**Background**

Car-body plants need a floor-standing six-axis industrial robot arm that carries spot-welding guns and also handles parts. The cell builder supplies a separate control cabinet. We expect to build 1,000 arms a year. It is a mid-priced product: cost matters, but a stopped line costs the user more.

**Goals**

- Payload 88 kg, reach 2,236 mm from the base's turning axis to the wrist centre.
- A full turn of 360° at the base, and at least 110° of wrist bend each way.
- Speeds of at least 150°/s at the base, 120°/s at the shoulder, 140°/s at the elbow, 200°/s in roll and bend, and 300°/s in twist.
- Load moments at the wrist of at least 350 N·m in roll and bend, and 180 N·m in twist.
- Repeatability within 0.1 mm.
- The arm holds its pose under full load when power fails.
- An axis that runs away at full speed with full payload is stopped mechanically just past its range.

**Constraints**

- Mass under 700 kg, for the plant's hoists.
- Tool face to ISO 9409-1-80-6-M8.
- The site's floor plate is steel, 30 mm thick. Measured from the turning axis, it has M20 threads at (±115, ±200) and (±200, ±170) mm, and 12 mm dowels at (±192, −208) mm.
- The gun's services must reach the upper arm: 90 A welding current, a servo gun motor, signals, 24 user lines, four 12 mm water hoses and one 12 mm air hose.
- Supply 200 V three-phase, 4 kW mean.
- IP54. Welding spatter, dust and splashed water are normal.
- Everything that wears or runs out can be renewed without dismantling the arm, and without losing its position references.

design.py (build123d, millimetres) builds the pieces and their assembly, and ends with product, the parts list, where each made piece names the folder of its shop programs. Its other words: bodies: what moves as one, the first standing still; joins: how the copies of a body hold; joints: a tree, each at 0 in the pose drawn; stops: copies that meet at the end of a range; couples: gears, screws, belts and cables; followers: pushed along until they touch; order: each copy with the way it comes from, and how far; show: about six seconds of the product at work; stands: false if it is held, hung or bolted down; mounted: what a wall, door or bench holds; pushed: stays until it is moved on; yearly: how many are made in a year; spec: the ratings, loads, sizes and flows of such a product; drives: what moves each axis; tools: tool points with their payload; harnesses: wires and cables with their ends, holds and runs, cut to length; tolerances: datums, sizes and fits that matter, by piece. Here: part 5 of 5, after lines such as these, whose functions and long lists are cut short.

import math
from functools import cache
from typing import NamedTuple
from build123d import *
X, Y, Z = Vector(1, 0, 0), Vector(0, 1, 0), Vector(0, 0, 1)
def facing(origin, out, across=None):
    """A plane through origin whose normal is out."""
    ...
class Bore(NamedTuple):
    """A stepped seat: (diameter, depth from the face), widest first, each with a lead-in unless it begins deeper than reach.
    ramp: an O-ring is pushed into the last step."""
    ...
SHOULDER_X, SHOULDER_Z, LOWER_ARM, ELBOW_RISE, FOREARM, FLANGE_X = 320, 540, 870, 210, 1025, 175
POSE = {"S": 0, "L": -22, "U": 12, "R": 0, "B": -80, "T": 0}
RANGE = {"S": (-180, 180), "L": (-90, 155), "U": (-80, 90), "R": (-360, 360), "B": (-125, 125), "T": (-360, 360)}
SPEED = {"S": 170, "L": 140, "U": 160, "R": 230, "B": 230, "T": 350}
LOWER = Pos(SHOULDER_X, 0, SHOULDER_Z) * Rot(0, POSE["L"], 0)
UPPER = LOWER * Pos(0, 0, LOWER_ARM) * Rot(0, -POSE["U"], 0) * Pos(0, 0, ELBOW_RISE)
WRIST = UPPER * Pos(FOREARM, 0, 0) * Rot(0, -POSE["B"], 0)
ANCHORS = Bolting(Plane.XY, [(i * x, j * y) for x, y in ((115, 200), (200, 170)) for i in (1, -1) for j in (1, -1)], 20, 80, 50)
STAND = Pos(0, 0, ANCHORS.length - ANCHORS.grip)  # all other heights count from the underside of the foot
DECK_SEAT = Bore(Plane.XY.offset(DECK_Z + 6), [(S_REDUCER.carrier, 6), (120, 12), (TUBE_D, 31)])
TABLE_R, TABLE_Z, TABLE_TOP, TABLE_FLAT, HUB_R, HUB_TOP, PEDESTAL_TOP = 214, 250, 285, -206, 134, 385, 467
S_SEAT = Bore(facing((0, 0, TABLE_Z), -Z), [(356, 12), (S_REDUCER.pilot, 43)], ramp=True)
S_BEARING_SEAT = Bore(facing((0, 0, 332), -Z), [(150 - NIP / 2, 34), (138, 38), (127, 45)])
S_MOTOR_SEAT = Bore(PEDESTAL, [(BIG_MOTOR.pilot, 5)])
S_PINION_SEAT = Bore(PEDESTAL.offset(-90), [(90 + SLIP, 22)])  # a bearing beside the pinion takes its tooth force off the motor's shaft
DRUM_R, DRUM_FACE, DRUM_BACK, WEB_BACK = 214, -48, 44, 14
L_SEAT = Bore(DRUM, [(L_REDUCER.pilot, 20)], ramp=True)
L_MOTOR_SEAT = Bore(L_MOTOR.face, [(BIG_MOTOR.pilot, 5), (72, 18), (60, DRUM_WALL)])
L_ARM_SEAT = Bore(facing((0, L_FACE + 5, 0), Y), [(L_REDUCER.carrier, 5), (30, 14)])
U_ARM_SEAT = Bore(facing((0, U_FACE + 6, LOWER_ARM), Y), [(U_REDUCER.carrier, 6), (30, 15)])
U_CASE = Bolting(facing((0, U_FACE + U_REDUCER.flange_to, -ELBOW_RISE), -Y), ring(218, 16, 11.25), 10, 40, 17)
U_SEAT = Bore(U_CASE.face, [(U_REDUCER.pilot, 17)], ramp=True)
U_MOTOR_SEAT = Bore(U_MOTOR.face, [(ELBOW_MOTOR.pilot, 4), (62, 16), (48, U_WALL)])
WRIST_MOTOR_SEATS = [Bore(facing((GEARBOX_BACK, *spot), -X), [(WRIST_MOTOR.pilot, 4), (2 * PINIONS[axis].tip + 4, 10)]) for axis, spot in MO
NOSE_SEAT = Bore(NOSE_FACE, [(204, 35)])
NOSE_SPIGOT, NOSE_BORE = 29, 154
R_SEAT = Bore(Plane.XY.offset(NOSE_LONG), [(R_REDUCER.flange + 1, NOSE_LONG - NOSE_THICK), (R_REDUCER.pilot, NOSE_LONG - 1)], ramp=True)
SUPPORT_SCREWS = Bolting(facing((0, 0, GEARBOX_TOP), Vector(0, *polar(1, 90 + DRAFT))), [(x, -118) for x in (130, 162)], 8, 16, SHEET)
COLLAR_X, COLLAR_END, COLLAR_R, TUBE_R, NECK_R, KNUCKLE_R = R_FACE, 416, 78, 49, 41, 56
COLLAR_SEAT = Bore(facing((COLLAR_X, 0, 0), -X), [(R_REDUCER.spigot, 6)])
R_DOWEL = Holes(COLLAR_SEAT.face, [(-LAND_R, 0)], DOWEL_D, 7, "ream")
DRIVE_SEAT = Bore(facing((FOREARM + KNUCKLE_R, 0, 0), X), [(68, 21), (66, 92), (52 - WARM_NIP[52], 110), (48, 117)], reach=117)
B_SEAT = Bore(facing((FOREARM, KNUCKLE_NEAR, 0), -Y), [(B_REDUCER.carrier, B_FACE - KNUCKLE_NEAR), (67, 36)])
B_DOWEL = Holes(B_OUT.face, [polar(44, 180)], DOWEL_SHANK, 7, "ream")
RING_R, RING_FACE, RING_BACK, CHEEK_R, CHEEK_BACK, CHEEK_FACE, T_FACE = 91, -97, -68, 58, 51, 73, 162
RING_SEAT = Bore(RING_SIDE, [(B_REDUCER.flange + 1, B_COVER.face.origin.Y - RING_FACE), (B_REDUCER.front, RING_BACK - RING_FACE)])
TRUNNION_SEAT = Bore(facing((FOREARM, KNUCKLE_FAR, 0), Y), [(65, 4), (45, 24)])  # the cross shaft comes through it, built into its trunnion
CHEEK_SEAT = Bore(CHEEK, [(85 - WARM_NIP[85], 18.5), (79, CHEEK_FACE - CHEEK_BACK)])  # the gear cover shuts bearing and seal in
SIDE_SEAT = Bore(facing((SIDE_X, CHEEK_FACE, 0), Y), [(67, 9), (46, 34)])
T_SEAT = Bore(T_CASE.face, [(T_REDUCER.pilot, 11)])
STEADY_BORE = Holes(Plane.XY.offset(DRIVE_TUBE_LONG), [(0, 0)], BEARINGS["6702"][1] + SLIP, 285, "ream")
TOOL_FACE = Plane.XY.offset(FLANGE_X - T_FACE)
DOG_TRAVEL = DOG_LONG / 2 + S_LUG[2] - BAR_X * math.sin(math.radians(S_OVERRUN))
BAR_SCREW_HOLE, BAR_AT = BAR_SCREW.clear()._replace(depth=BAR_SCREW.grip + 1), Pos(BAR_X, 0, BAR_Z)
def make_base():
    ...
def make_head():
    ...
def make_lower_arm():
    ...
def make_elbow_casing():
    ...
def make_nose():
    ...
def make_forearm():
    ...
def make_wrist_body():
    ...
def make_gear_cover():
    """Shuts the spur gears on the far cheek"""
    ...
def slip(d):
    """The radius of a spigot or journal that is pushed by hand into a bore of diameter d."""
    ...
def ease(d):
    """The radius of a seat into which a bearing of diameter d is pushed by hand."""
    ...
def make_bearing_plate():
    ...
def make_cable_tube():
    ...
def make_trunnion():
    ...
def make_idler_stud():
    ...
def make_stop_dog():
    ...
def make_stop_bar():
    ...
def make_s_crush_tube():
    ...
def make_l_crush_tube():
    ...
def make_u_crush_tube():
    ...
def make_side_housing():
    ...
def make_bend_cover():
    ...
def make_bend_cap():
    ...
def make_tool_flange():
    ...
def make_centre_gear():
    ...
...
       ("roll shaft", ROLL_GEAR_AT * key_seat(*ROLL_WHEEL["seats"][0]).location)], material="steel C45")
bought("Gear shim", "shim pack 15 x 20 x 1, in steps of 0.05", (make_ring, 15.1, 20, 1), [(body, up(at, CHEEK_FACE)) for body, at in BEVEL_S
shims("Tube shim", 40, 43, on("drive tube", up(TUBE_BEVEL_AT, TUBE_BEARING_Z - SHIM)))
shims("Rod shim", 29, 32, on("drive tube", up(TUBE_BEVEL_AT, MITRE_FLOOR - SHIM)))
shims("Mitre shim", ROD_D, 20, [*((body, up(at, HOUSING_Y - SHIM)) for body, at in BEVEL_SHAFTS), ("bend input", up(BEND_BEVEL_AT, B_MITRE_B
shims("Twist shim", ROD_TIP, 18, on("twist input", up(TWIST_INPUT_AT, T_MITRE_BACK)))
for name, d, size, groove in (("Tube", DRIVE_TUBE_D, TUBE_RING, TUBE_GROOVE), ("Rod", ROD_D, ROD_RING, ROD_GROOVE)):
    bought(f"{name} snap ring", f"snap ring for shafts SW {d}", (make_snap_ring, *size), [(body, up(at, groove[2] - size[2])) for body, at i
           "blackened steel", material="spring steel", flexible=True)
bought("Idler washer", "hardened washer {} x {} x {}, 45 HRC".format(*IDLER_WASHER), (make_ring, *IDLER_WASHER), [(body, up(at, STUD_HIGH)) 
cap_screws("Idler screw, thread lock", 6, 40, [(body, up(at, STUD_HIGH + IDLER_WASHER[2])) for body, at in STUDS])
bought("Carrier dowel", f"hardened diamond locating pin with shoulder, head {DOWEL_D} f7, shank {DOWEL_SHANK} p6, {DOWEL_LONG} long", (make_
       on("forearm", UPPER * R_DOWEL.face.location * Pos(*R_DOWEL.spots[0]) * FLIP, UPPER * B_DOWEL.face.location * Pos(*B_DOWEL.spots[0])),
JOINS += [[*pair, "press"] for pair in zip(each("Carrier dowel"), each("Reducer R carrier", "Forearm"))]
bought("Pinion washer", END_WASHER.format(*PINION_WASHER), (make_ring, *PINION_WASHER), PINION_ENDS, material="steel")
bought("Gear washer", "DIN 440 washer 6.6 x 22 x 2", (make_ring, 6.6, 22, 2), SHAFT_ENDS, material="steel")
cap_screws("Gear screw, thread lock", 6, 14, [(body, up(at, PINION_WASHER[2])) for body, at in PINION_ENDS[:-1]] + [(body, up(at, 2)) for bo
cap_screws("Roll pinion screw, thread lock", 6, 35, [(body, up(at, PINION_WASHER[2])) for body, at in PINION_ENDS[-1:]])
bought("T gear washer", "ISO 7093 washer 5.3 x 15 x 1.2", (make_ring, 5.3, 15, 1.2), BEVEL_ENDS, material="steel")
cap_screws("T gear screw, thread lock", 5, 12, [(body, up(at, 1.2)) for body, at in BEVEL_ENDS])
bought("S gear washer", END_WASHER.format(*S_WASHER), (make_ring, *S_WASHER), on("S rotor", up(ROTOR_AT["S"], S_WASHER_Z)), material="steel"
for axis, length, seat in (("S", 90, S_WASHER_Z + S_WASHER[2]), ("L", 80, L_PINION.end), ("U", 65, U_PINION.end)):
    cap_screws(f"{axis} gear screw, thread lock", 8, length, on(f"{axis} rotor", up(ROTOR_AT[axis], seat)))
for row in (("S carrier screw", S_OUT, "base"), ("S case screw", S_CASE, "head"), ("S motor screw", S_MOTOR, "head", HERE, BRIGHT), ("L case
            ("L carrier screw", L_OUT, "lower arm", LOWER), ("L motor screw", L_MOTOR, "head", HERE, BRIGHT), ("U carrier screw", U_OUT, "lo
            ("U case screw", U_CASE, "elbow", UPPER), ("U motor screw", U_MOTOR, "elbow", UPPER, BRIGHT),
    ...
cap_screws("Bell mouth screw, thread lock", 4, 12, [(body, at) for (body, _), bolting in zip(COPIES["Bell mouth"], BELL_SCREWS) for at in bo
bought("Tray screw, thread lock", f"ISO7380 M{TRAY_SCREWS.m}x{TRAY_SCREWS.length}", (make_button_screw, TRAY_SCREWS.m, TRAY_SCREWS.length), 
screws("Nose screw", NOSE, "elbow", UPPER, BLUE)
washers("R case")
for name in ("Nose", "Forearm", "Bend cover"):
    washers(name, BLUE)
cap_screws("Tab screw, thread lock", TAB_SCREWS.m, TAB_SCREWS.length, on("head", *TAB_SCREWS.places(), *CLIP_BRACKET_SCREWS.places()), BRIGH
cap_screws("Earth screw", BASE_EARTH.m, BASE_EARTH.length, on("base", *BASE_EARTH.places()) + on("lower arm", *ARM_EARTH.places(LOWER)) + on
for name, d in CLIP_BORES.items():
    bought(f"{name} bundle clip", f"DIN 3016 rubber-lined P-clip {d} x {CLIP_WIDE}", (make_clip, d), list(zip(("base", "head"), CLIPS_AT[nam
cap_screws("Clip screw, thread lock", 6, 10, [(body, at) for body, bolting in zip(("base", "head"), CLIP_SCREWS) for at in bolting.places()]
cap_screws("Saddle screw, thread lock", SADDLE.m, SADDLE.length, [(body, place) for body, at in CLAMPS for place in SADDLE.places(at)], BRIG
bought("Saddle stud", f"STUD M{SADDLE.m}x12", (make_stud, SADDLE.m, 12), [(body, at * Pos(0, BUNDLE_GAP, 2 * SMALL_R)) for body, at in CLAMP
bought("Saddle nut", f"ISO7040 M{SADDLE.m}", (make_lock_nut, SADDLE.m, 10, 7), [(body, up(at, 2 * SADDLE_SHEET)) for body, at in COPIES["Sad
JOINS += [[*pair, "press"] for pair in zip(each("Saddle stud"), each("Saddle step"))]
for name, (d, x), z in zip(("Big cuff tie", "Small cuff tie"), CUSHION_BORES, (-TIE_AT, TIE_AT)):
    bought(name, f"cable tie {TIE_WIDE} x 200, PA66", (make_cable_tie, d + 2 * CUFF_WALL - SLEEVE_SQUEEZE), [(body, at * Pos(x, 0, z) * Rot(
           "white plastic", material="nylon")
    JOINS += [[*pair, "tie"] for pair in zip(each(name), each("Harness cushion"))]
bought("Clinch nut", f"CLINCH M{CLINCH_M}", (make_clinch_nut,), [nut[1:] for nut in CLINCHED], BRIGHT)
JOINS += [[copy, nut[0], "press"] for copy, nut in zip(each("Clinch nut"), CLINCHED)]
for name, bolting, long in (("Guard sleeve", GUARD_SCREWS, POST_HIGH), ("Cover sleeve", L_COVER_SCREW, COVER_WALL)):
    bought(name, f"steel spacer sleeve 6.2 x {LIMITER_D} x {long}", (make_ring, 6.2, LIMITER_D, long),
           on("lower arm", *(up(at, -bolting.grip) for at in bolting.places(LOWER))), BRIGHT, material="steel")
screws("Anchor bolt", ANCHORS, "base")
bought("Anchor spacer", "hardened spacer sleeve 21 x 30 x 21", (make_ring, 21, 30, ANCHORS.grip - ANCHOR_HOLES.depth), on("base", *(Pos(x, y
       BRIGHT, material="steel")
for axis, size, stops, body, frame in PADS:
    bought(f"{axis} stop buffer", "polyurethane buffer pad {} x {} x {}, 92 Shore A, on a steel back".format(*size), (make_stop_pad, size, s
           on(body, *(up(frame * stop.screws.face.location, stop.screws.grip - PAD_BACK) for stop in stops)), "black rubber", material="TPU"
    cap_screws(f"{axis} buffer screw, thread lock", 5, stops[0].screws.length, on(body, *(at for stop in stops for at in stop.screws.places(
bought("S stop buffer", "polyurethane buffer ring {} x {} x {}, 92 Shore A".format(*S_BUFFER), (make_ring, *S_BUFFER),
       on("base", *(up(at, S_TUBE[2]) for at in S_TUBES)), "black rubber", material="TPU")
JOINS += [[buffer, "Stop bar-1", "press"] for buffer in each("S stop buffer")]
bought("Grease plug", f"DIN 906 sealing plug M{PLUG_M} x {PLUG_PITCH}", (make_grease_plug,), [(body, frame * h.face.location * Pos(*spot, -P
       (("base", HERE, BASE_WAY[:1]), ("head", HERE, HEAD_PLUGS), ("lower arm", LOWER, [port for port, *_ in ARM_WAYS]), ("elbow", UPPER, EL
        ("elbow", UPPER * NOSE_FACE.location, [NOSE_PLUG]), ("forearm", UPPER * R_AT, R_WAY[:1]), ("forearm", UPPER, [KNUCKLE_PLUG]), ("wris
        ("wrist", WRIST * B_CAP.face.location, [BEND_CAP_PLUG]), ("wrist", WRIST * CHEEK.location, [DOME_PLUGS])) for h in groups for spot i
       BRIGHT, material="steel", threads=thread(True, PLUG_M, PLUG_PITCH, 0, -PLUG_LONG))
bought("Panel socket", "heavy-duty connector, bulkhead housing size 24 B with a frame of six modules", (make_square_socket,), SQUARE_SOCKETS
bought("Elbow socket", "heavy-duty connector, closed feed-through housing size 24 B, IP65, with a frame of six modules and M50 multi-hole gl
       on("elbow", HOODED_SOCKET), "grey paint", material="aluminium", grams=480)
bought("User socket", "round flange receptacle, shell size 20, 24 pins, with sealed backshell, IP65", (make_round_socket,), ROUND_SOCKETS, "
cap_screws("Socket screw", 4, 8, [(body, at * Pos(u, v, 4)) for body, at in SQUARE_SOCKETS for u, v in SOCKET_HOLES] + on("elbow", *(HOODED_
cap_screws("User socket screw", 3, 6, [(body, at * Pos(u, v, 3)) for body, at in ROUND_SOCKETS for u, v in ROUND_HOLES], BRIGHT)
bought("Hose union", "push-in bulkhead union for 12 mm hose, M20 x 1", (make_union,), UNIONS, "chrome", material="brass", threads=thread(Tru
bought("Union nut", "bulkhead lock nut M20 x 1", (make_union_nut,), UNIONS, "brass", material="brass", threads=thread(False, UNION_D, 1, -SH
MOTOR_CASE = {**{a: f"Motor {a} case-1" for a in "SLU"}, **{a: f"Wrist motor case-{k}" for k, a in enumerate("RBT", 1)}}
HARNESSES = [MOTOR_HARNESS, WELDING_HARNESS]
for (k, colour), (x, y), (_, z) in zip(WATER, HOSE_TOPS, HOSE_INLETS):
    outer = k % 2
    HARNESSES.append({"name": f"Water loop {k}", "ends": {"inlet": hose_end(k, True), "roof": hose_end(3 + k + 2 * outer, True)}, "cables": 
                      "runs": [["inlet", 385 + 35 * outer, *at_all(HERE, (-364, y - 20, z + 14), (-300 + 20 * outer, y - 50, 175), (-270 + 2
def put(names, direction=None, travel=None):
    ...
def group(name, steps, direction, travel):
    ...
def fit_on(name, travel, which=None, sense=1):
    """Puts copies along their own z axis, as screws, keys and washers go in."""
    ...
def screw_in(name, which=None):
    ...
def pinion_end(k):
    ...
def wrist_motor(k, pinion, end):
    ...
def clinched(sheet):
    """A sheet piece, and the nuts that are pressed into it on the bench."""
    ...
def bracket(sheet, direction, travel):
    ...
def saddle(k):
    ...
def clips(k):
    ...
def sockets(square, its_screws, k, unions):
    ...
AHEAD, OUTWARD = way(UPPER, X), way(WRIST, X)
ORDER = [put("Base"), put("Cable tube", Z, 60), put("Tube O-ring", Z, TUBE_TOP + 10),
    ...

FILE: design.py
         *wrist_motor(2, "Wrist pinion-1", pinion_end(1)), *wrist_motor(3, "Twist pinion", pinion_end(2)), *screw_in("Wrist motor screw"), *fit_on("Grease plug", 15),
         put("Shoulder cover + Elbow cover", -Y, 30), *fit_on("Guard sleeve", 90), *fit_on("Cover sleeve", 10),
         *screw_in("Shoulder cover screw"), *screw_in("Elbow cover screw, thread lock"),
         *group("rail", [*clinched("Harness rail-1"), *bracket("Harness fence-1", way(LOWER, X), 30), *screw_in("Fence screw, thread lock")], -Y, 100), *screw_in("Rail screw, thread lock"),
         *bracket("Tray tab-1", -Y, 40), *bracket("Tray tab-2", -Y, 40), *bracket("Clip bracket-1", Y, 60), *screw_in("Tab screw, thread lock"),
         *bracket("Harness tray-1", Z, 60), *screw_in("Tray screw, thread lock"), *bracket("Elbow bracket-1", -Y, 40), *screw_in("Bracket screw, thread lock"),
         put("Harness support", -SUPPORT_SCREWS.face.y_dir, 80), *screw_in("Support screw, thread lock"),
         *group("user panel", [put("User panel"), *sockets("Elbow socket", range(13, 17), 2, range(10, 15))], Y, 40), *screw_in("User panel screw, thread lock"),
         # Both harnesses are laid now. Their lower clips and the slit seals are closed round them outside the neck, on the tie bar, which then slides in like a drawer.
         *clips(2), *group("tie bar", [put("Tie bar"), put("Neck seal-1", X, 70), put("Neck seal-2", X, 70), *clinched("Tie bar-1")[1:], *clips(1)], -X, 140), *screw_in("Tie bar screw"), *screw_in("Earth screw"),
         *bracket("Box side-1", -X, 40), *group("connector box", [*clinched("Connector box-1"), put("Hose grommet", Y, 5)], -X, 40), *screw_in("Box screw"),
         *group("hose bracket", [put("Hose bracket"), *fit_on("Hose union", 25, range(1, 9)), *fit_on("Union nut", 20, range(1, 9), -1)], -Y, 40), *screw_in("Hose bracket screw"),
         *group("connector plate", [put("Connector plate"), *sockets("Panel socket", range(1, 13), 1, [9])], -X, 160), *screw_in("Connector plate screw"),
         *(step for k in range(len(CLAMPS)) for step in saddle(k + 1)), *screw_in("Saddle screw, thread lock"),
         put("Shoulder guard", -Y, 30), *screw_in("Guard screw"), *screw_in("Guard tab screw, thread lock"),
         *({"put": [f"{name}-{k}"], "path": [Z * (ANCHORS.length + 5), Y * math.copysign(250, y)]} for k, (_, y) in enumerate(ANCHORS.spots, 1) for name in ("Anchor spacer", "Anchor bolt"))]


def copies(name, shape=None):
    """The copies of a piece in their places; a bought piece brings its shape from the parts list."""
    shape = shape or SHAPES[name][0](*SHAPES[name][1:])
    return [STAND * place * shape for _, place in COPIES[name]]


if __name__ == "__main__":
    assembly = Compound(children=[
        *copies("Base", make_base()),  # Base
        *copies("Head", make_head()),  # Head
        *copies("Lower arm", make_lower_arm()),  # Lower arm
        *copies("Elbow casing", make_elbow_casing()),  # Elbow casing
        *copies("Nose", make_nose()),  # Nose
        *copies("Forearm", make_forearm()),  # Forearm
        *copies("Wrist body", make_wrist_body()),  # Wrist body
        *copies("Gear cover", make_gear_cover()),  # Gear cover
        *copies("Bend cover", make_bend_cover()),  # Bend cover
        *copies("Bend cap", make_bend_cap()),  # Bend cap
        *copies("Tool flange", make_tool_flange()),  # Tool flange
        *copies("Bearing plate", make_bearing_plate()),  # Bearing plate
        *copies("Cable tube", make_cable_tube()),  # Cable tube
        *copies("Trunnion", make_trunnion()),  # Trunnion
        *copies("Side housing", make_side_housing()),  # Side housing
        *copies("Shoulder cover", make_shoulder_cover()),  # Shoulder cover
        *copies("Elbow cover", make_elbow_cover()),  # Elbow cover
        *copies("Bell mouth", make_bell_mouth()),  # Bell mouth
        *copies("Stop dog", make_stop_dog()),  # Stop dog
        *copies("Stop bar", make_stop_bar()),  # Stop bar
        *copies("S crush tube", make_s_crush_tube()),  # S crush tube
        *copies("L crush tube", make_l_crush_tube()),  # L crush tube
        *copies("U crush tube", make_u_crush_tube()),  # U crush tube
        *copies("Centre gear", make_centre_gear()),  # Centre gear
        *copies("Centre wheel", make_centre_wheel()),  # Centre wheel
        *copies("S input gear", make_s_input_gear()),  # S input gear
        *copies("L input gear", make_l_input_gear()),  # L input gear
        *copies("U input gear", make_u_input_gear()),  # U input gear
        *copies("Roll pinion", make_roll_pinion()),  # Roll pinion
        *copies("Roll gear", make_roll_gear()),  # Roll gear
        *copies("Wrist pinion", make_wrist_pinion()),  # Wrist pinion
        *copies("Twist pinion", make_twist_pinion()),  # Twist pinion
        *copies("Bend gear", make_bend_gear()),  # Bend gear
        *copies("Twist gear", make_twist_gear()),  # Twist gear
        *copies("Idler gear", make_idler_gear()),  # Idler gear
        *copies("Bevel gear shaft", make_bevel_gear_shaft()),  # Bevel gear shaft

        *copies("Cross gear", make_cross_gear()),  # Cross gear
        *copies("Twist bevel gear", make_twist_bevel_gear()),  # Twist bevel gear
        *copies("Tube bevel gear", make_tube_bevel_gear()),  # Tube bevel gear
        *copies("Bend bevel gear", make_bend_bevel_gear()),  # Bend bevel gear
        *copies("Drive tube", make_drive_tube()),  # Drive tube
        *copies("Drive rod", make_drive_rod()),  # Drive rod
        *copies("Idler stud", make_idler_stud()),  # Idler stud
        *copies("Harness rail", make_harness_rail()),  # Harness rail
        *copies("Harness fence", make_harness_fence()),  # Harness fence
        *copies("Shoulder guard", make_shoulder_guard()),  # Shoulder guard
        *copies("Harness tray", make_harness_tray()),  # Harness tray
        *copies("Tray tab", make_tray_tab()),  # Tray tab
        *copies("Elbow bracket", make_elbow_bracket()),  # Elbow bracket
        *copies("Harness support", make_harness_support()),  # Harness support
        *copies("User panel", make_user_panel()),  # User panel
        *copies("Connector box", make_connector_box()),  # Connector box
        *copies("Box side", make_box_side()),  # Box side
        *copies("Connector plate", make_connector_plate()),  # Connector plate
        *copies("Hose bracket", make_hose_bracket()),  # Hose bracket
        *copies("Tie bar", make_tie_bar()),  # Tie bar
        *copies("Clip bracket", make_clip_bracket()),  # Clip bracket
        *copies("Saddle clamp", make_saddle_clamp()),  # Saddle clamp
        *copies("Saddle step", make_saddle_step()),  # Saddle step
        *copies("Harness cushion", make_harness_cushion()),  # Harness cushion
        *copies("Hose grommet", make_hose_grommet()),  # Hose grommet
        *copies("Neck seal", make_neck_seal()),  # Neck seal
        *copies("Motor S case"),  # Motor S case
        *copies("Motor S rotor"),  # Motor S rotor
        *copies("Motor L case"),  # Motor L case
        *copies("Motor L rotor"),  # Motor L rotor
        *copies("Motor U case"),  # Motor U case
        *copies("Motor U rotor"),  # Motor U rotor
        *copies("Wrist motor case"),  # Wrist motor case
        *copies("Wrist motor rotor"),  # Wrist motor rotor
        *copies("Reducer S case"),  # Reducer S case
        *copies("Reducer S carrier"),  # Reducer S carrier
        *copies("Reducer S crank"),  # Reducer S crank
        *copies("S O-ring"),  # S O-ring
        *copies("Reducer L case"),  # Reducer L case
        *copies("Reducer L carrier"),  # Reducer L carrier
        *copies("Reducer L crank"),  # Reducer L crank
        *copies("L O-ring"),  # L O-ring
        *copies("Reducer U case"),  # Reducer U case
        *copies("Reducer U carrier"),  # Reducer U carrier
        *copies("Reducer U crank"),  # Reducer U crank
        *copies("U O-ring"),  # U O-ring
        *copies("Reducer R case"),  # Reducer R case
        *copies("Reducer R carrier"),  # Reducer R carrier
        *copies("R O-ring"),  # R O-ring
        *copies("Reducer R input"),  # Reducer R input
        *copies("Reducer B case"),  # Reducer B case
        *copies("Reducer B carrier"),  # Reducer B carrier
        *copies("Reducer B input"),  # Reducer B input
        *copies("Reducer T case"),  # Reducer T case
        *copies("Reducer T carrier"),  # Reducer T carrier
        *copies("Reducer T input"),  # Reducer T input
        *copies("Centre bearing inner ring"),  # Centre bearing inner ring
        *copies("Centre bearing outer ring"),  # Centre bearing outer ring
        *copies("Roll bearing inner ring"),  # Roll bearing inner ring
        *copies("Roll bearing outer ring"),  # Roll bearing outer ring
        *copies("Roll snap ring"),  # Roll snap ring
        *copies("Pinion bearing inner ring"),  # Pinion bearing inner ring
        *copies("Pinion bearing outer ring"),  # Pinion bearing outer ring
        *copies("Tube bearing inner ring"),  # Tube bearing inner ring
        *copies("Tube bearing outer ring"),  # Tube bearing outer ring
        *copies("Snap ring"),  # Snap ring
        *copies("Mitre bearing inner ring"),  # Mitre bearing inner ring
        *copies("Mitre bearing outer ring"),  # Mitre bearing outer ring
        *copies("Rod bearing inner ring"),  # Rod bearing inner ring
        *copies("Rod bearing outer ring"),  # Rod bearing outer ring
        *copies("Steady bearing inner ring"),  # Steady bearing inner ring
        *copies("Steady bearing outer ring"),  # Steady bearing outer ring
        *copies("Cheek bearing inner ring"),  # Cheek bearing inner ring
        *copies("Cheek bearing outer ring"),  # Cheek bearing outer ring
        *copies("Bevel bearing inner ring"),  # Bevel bearing inner ring
        *copies("Bevel bearing outer ring"),  # Bevel bearing outer ring
        *copies("Idler bearing inner ring"),  # Idler bearing inner ring
        *copies("Idler bearing outer ring"),  # Idler bearing outer ring
        *copies("Idler spacer"),  # Idler spacer
        *copies("S seal"),  # S seal
        *copies("L seal"),  # L seal
        *copies("U seal"),  # U seal
        *copies("Roll seal"),  # Roll seal
        *copies("Tube seal"),  # Tube seal
        *copies("Cross seal"),  # Cross seal
        *copies("Cheek seal"),  # Cheek seal
        *copies("Tube O-ring"),  # Tube O-ring
        *copies("Thrust washer"),  # Thrust washer
        *copies("End cap"),  # End cap
        *copies("Long key"),  # Long key
        *copies("Key 4"),  # Key 4
        *copies("Key 5"),  # Key 5
        *copies("Key 6"),  # Key 6
        *copies("Low key"),  # Low key
        *copies("Gear shim"),  # Gear shim
        *copies("Tube shim"),  # Tube shim
        *copies("Rod shim"),  # Rod shim
        *copies("Mitre shim"),  # Mitre shim
        *copies("Twist shim"),  # Twist shim
        *copies("Tube snap ring"),  # Tube snap ring
        *copies("Rod snap ring"),  # Rod snap ring
        *copies("Idler washer"),  # Idler washer
        *copies("Idler screw, thread lock"),  # Idler screw, thread lock
        *copies("Carrier dowel"),  # Carrier dowel
        *copies("Pinion washer"),  # Pinion washer
        *copies("Gear washer"),  # Gear washer
        *copies("Gear screw, thread lock"),  # Gear screw, thread lock
        *copies("Roll pinion screw, thread lock"),  # Roll pinion screw, thread lock
        *copies("T gear washer"),  # T gear washer
        *copies("T gear screw, thread lock"),  # T gear screw, thread lock
        *copies("S gear washer"),  # S gear washer
        *copies("S gear screw, thread lock"),  # S gear screw, thread lock
        *copies("L gear screw, thread lock"),  # L gear screw, thread lock
        *copies("U gear screw, thread lock"),  # U gear screw, thread lock
        *copies("S carrier screw"),  # S carrier screw
        *copies("S case screw"),  # S case screw
        *copies("S motor screw"),  # S motor screw
        *copies("L case screw"),  # L case screw
        *copies("L carrier screw"),  # L carrier screw
        *copies("L motor screw"),  # L motor screw
        *copies("U carrier screw"),  # U carrier screw
        *copies("U case screw"),  # U case screw
        *copies("U motor screw"),  # U motor screw
        *copies("Wrist motor screw"),  # Wrist motor screw
        *copies("Bearing plate screw"),  # Bearing plate screw
        *copies("R case screw"),  # R case screw
        *copies("Forearm screw"),  # Forearm screw
        *copies("B carrier screw"),  # B carrier screw
        *copies("Trunnion screw"),  # Trunnion screw
        *copies("Bend cover screw"),  # Bend cover screw
        *copies("Bend cap screw"),  # Bend cap screw
        *copies("Side housing screw"),  # Side housing screw
        *copies("Gear cover screw"),  # Gear cover screw
        *copies("T case screw"),  # T case screw
        *copies("Flange screw"),  # Flange screw
        *copies("Guard screw"),  # Guard screw
        *copies("Guard tab screw, thread lock"),  # Guard tab screw, thread lock
        *copies("Shoulder cover screw"),  # Shoulder cover screw
        *copies("Elbow cover screw, thread lock"),  # Elbow cover screw, thread lock
        *copies("Rail screw, thread lock"),  # Rail screw, thread lock
        *copies("Fence screw, thread lock"),  # Fence screw, thread lock
        *copies("Tray screw, thread lock"),  # Tray screw, thread lock
        *copies("Bracket screw, thread lock"),  # Bracket screw, thread lock
        *copies("User panel screw, thread lock"),  # User panel screw, thread lock
        *copies("Box screw"),  # Box screw
        *copies("Tie bar screw"),  # Tie bar screw
        *copies("Connector plate screw"),  # Connector plate screw
        *copies("Hose bracket screw"),  # Hose bracket screw
        *copies("Support screw, thread lock"),  # Support screw, thread lock
        *copies("Stop bar screw, thread lock"),  # Stop bar screw, thread lock
        *copies("Bell mouth screw, thread lock"),  # Bell mouth screw, thread lock
        *copies("Nose screw"),  # Nose screw
        *copies("R case washer"),  # R case washer
        *copies("Nose washer"),  # Nose washer
        *copies("Forearm washer"),  # Forearm washer
        *copies("Bend cover washer"),  # Bend cover washer
        *copies("Tab screw, thread lock"),  # Tab screw, thread lock
        *copies("Earth screw"),  # Earth screw
        *copies("Motor bundle clip"),  # Motor bundle clip
        *copies("Welding bundle clip"),  # Welding bundle clip
        *copies("Clip screw, thread lock"),  # Clip screw, thread lock
        *copies("Saddle screw, thread lock"),  # Saddle screw, thread lock
        *copies("Saddle stud"),  # Saddle stud
        *copies("Saddle nut"),  # Saddle nut
        *copies("Big cuff tie"),  # Big cuff tie
        *copies("Small cuff tie"),  # Small cuff tie
        *copies("Clinch nut"),  # Clinch nut
        *copies("Guard sleeve"),  # Guard sleeve
        *copies("Cover sleeve"),  # Cover sleeve
        *copies("Anchor bolt"),  # Anchor bolt
        *copies("Anchor spacer"),  # Anchor spacer
        *copies("L stop buffer"),  # L stop buffer
        *copies("L buffer screw, thread lock"),  # L buffer screw, thread lock
        *copies("U stop buffer"),  # U stop buffer
        *copies("U buffer screw, thread lock"),  # U buffer screw, thread lock
        *copies("S stop buffer"),  # S stop buffer
        *copies("Grease plug"),  # Grease plug
        *copies("Panel socket"),  # Panel socket
        *copies("Elbow socket"),  # Elbow socket
        *copies("User socket"),  # User socket
        *copies("Socket screw"),  # Socket screw
        *copies("User socket screw"),  # User socket screw
        *copies("Hose union"),  # Hose union
        *copies("Union nut"),  # Union nut
    ])

AXES = {"S": ("base", "head", Vector(0, 0, TABLE_Z), Z), "L": ("head", "lower arm", point(LOWER, 0, DRUM_FACE, 0), Y),
        "U": ("lower arm", "elbow", point(UPPER, *U_CASE.face.origin), -Y), "R": ("elbow", "forearm", point(UPPER, COLLAR_X, 0, 0), AHEAD),
        "B": ("forearm", "wrist", WRIST.position, -Y), "T": ("wrist", "flange", point(WRIST, T_FACE, 0, 0), OUTWARD)}
# Rated and peak N m at each axis. The whole ratios are 111, 172, 150, 96, 97 and 63, and the motors turn at 3,100 to 4,000 rpm at full speed.
# S and L give their motors' torque less 15% lost in the gearing; R, B and T are held to the wrist's ratings. Rated torque holds up to 1,500 rpm at the motors.
# Motor U gives 2,030 without end, against 1,690 held at the worst pose; U is listed at its reducer's rating, the mean torque for 6,000 hours of running.
TORQUE = {"S": (1790, 4500), "L": (4140, 10400), "U": (1600, 4000), "R": (408, 1000), "B": (408, 1000), "T": (206, 520)}


def bores(*seats, more=()):
    """Each seat: its Bore and step, then its band (H7 if left out) and, if it sets the centres of gears, its position."""
    return {"features": [{"at": seat.face.offset(1 - depth).origin, "d": d, "size": "H7", **dict(zip(("size", "position"), bands))}
                         for seat, k, *bands in seats for d, depth in [seat.steps[k]]] + list(more)}


def spigot(d, z, band="h6"):
    return {"at": [slip(d), 0, z], "size": band}


def dowel(hole):
    return {"at": hole.face.from_local_coords((*hole.spots[0], -3)), "d": hole.d, "size": "H7", "position": 0.07}


# Bearing seats are drawn at the middle of their band.
BEARING_FIT, GEAR_PILOT = ("JS7", 0.065), ("H7", 0.065)
FAR_SIDE = 0.08  # the seats of pedestal and drum are cut in other set-ups than the turntable's
TOLERANCES = {"Base": bores((DECK_SEAT, 0), (DECK_SEAT, 2)), "Lower arm": bores((L_ARM_SEAT, 0), (U_ARM_SEAT, 0)),
              "Head": bores((S_SEAT, 1, *GEAR_PILOT), (S_BEARING_SEAT, 0, *BEARING_FIT), (S_MOTOR_SEAT, 0, "H7", FAR_SIDE), (S_PINION_SEAT, 0, "JS7", FAR_SIDE),
                            (L_SEAT, 0, "H7", FAR_SIDE), (L_MOTOR_SEAT, 0, "H7", FAR_SIDE)),
              "Elbow casing": bores((U_SEAT, 0, *GEAR_PILOT), (U_MOTOR_SEAT, 0, *GEAR_PILOT), (NOSE_SEAT, 0, *GEAR_PILOT), *((seat, 0, *GEAR_PILOT) for seat in WRIST_MOTOR_SEATS)),
              "Forearm": bores((COLLAR_SEAT, 0), (B_SEAT, 0), (DRIVE_SEAT, 2, "JS7"), (TRUNNION_SEAT, 0), more=[dowel(R_DOWEL), dowel(B_DOWEL)]),
              "Wrist body": bores((RING_SEAT, 1), (T_SEAT, 0), (CHEEK_SEAT, 0, "JS7", 0.03), (SIDE_SEAT, 1, "H7", 0.03)),
              "Tool flange": bores((Bore(TOOL_FACE, [(50, 6)]), 0)),
              "Nose": bores((R_SEAT, 0), (Bore(Plane.XY, [(NOSE_BORE, NOSE_SPIGOT - 2)]), 0), more=[spigot(NOSE_SEAT.steps[0][0], -2, "js7")]),
              "Bearing plate": bores((Bore(facing((0, 0, 0), -Z), [(2 * ease(62), 12)]), 0, "JS7"), more=[spigot(NOSE_BORE, 20)]),
              "Drive tube": bores((Bore(STEADY_BORE.face, [(STEADY_BORE.d, STEADY_BORE.depth)]), 0, "JS7"))}

product = {
    "name": "Six-axis industrial robot arm, 88 kg payload",
    "yearly": 1000,
    "pieces": PIECES,
    "bodies": {body: [f"{name}-{k}" for name, places in COPIES.items() for k, (owner, _) in enumerate(places, 1) if owner == body]
               for body in ("base", *(axis[1] for axis in AXES.values()), *SHAFTS, "stop dog")},
    "joins": JOINS,
    # The controller ends every range, short of the end stops of S, L and U.
    "joints": [*({"name": name, "type": "hinge", "on": parent, "moves": child, "at": point(STAND, *at), "axis": axis, "range": [limit - POSE[name] for limit in RANGE[name]]}
                 for name, (parent, child, at, axis) in AXES.items()),
               *({"name": name, "type": "hinge", "on": parent, "moves": name, "at": (STAND * place).position, "axis": way(place, Z)} for name, (parent, place) in SHAFTS.items()),
               {"name": "stop dog", "type": "slide", "on": "base", "moves": "stop dog", "at": (STAND * BAR_AT).position, "axis": Y, "range": [-DOG_TRAVEL, DOG_TRAVEL]}],
    "followers": [{"joint": "stop dog", "between": ["Stop dog-1", "Head-1"], "pushed": True}],
    "stops": [{"joint": "stop dog", "at": k * DOG_TRAVEL, "between": ["Stop dog-1", buffer]} for k, buffer in zip((-1, 1), each("S stop buffer"))],
    # The wrist is a differential: motor B turns with R too, the cross shaft with B, and motor T with both. Each shaft is listed with its own axis only
    "couples": COUPLES,
    "drives": [{"joint": name, "by": [MOTOR_CASE[name], MOTOR_CASE[name].replace("case", "rotor")], "rated": rated, "peak": peak, "speed": SPEED[name], "brake": True, **({"with": "R"} if name in "BT" else {})}
               for name, (rated, peak) in TORQUE.items()],
    "tools": [{"on": "Tool flange-1", "at": point(STAND * WRIST, FLANGE_X, 0, 0), "payload_kg": 88}],
    "harnesses": HARNESSES,
    "tolerances": TOLERANCES,
    "order": ORDER,
    "show": [{"move": {"S": -50, "L": 62, "U": -17, "B": 35, "T": -180}, "seconds": 1.4}, {"move": {"L": 25, "U": 0, "B": -19}, "seconds": 0.8},
             {"move": {"S": 45, "R": 120, "B": 30, "T": 180}, "seconds": 1.4}, {"move": {"S": 70, "L": 57, "U": -27, "R": 0, "B": 40}, "seconds": 1.1},
             {"move": {"S": 0, "L": 0, "U": 0, "R": 0, "B": 0, "T": 0}, "seconds": 1.4}],
    "stands": False,
    "mounted": each("Base", "Anchor bolt"),
    # The cable way through S is open and drains to the floor. The neck seal and the hose grommet shut the connector box, and the wrist is sealed all round.
    # The sealant in the box's seams and corners, and the sponge tape under its plate, are not drawn
    "spec": {"grams": 630000, "volts": 200, "watts": 4000, "ip": 54, "mates": [["Tool flange-1", "PCD 80"]]},
}
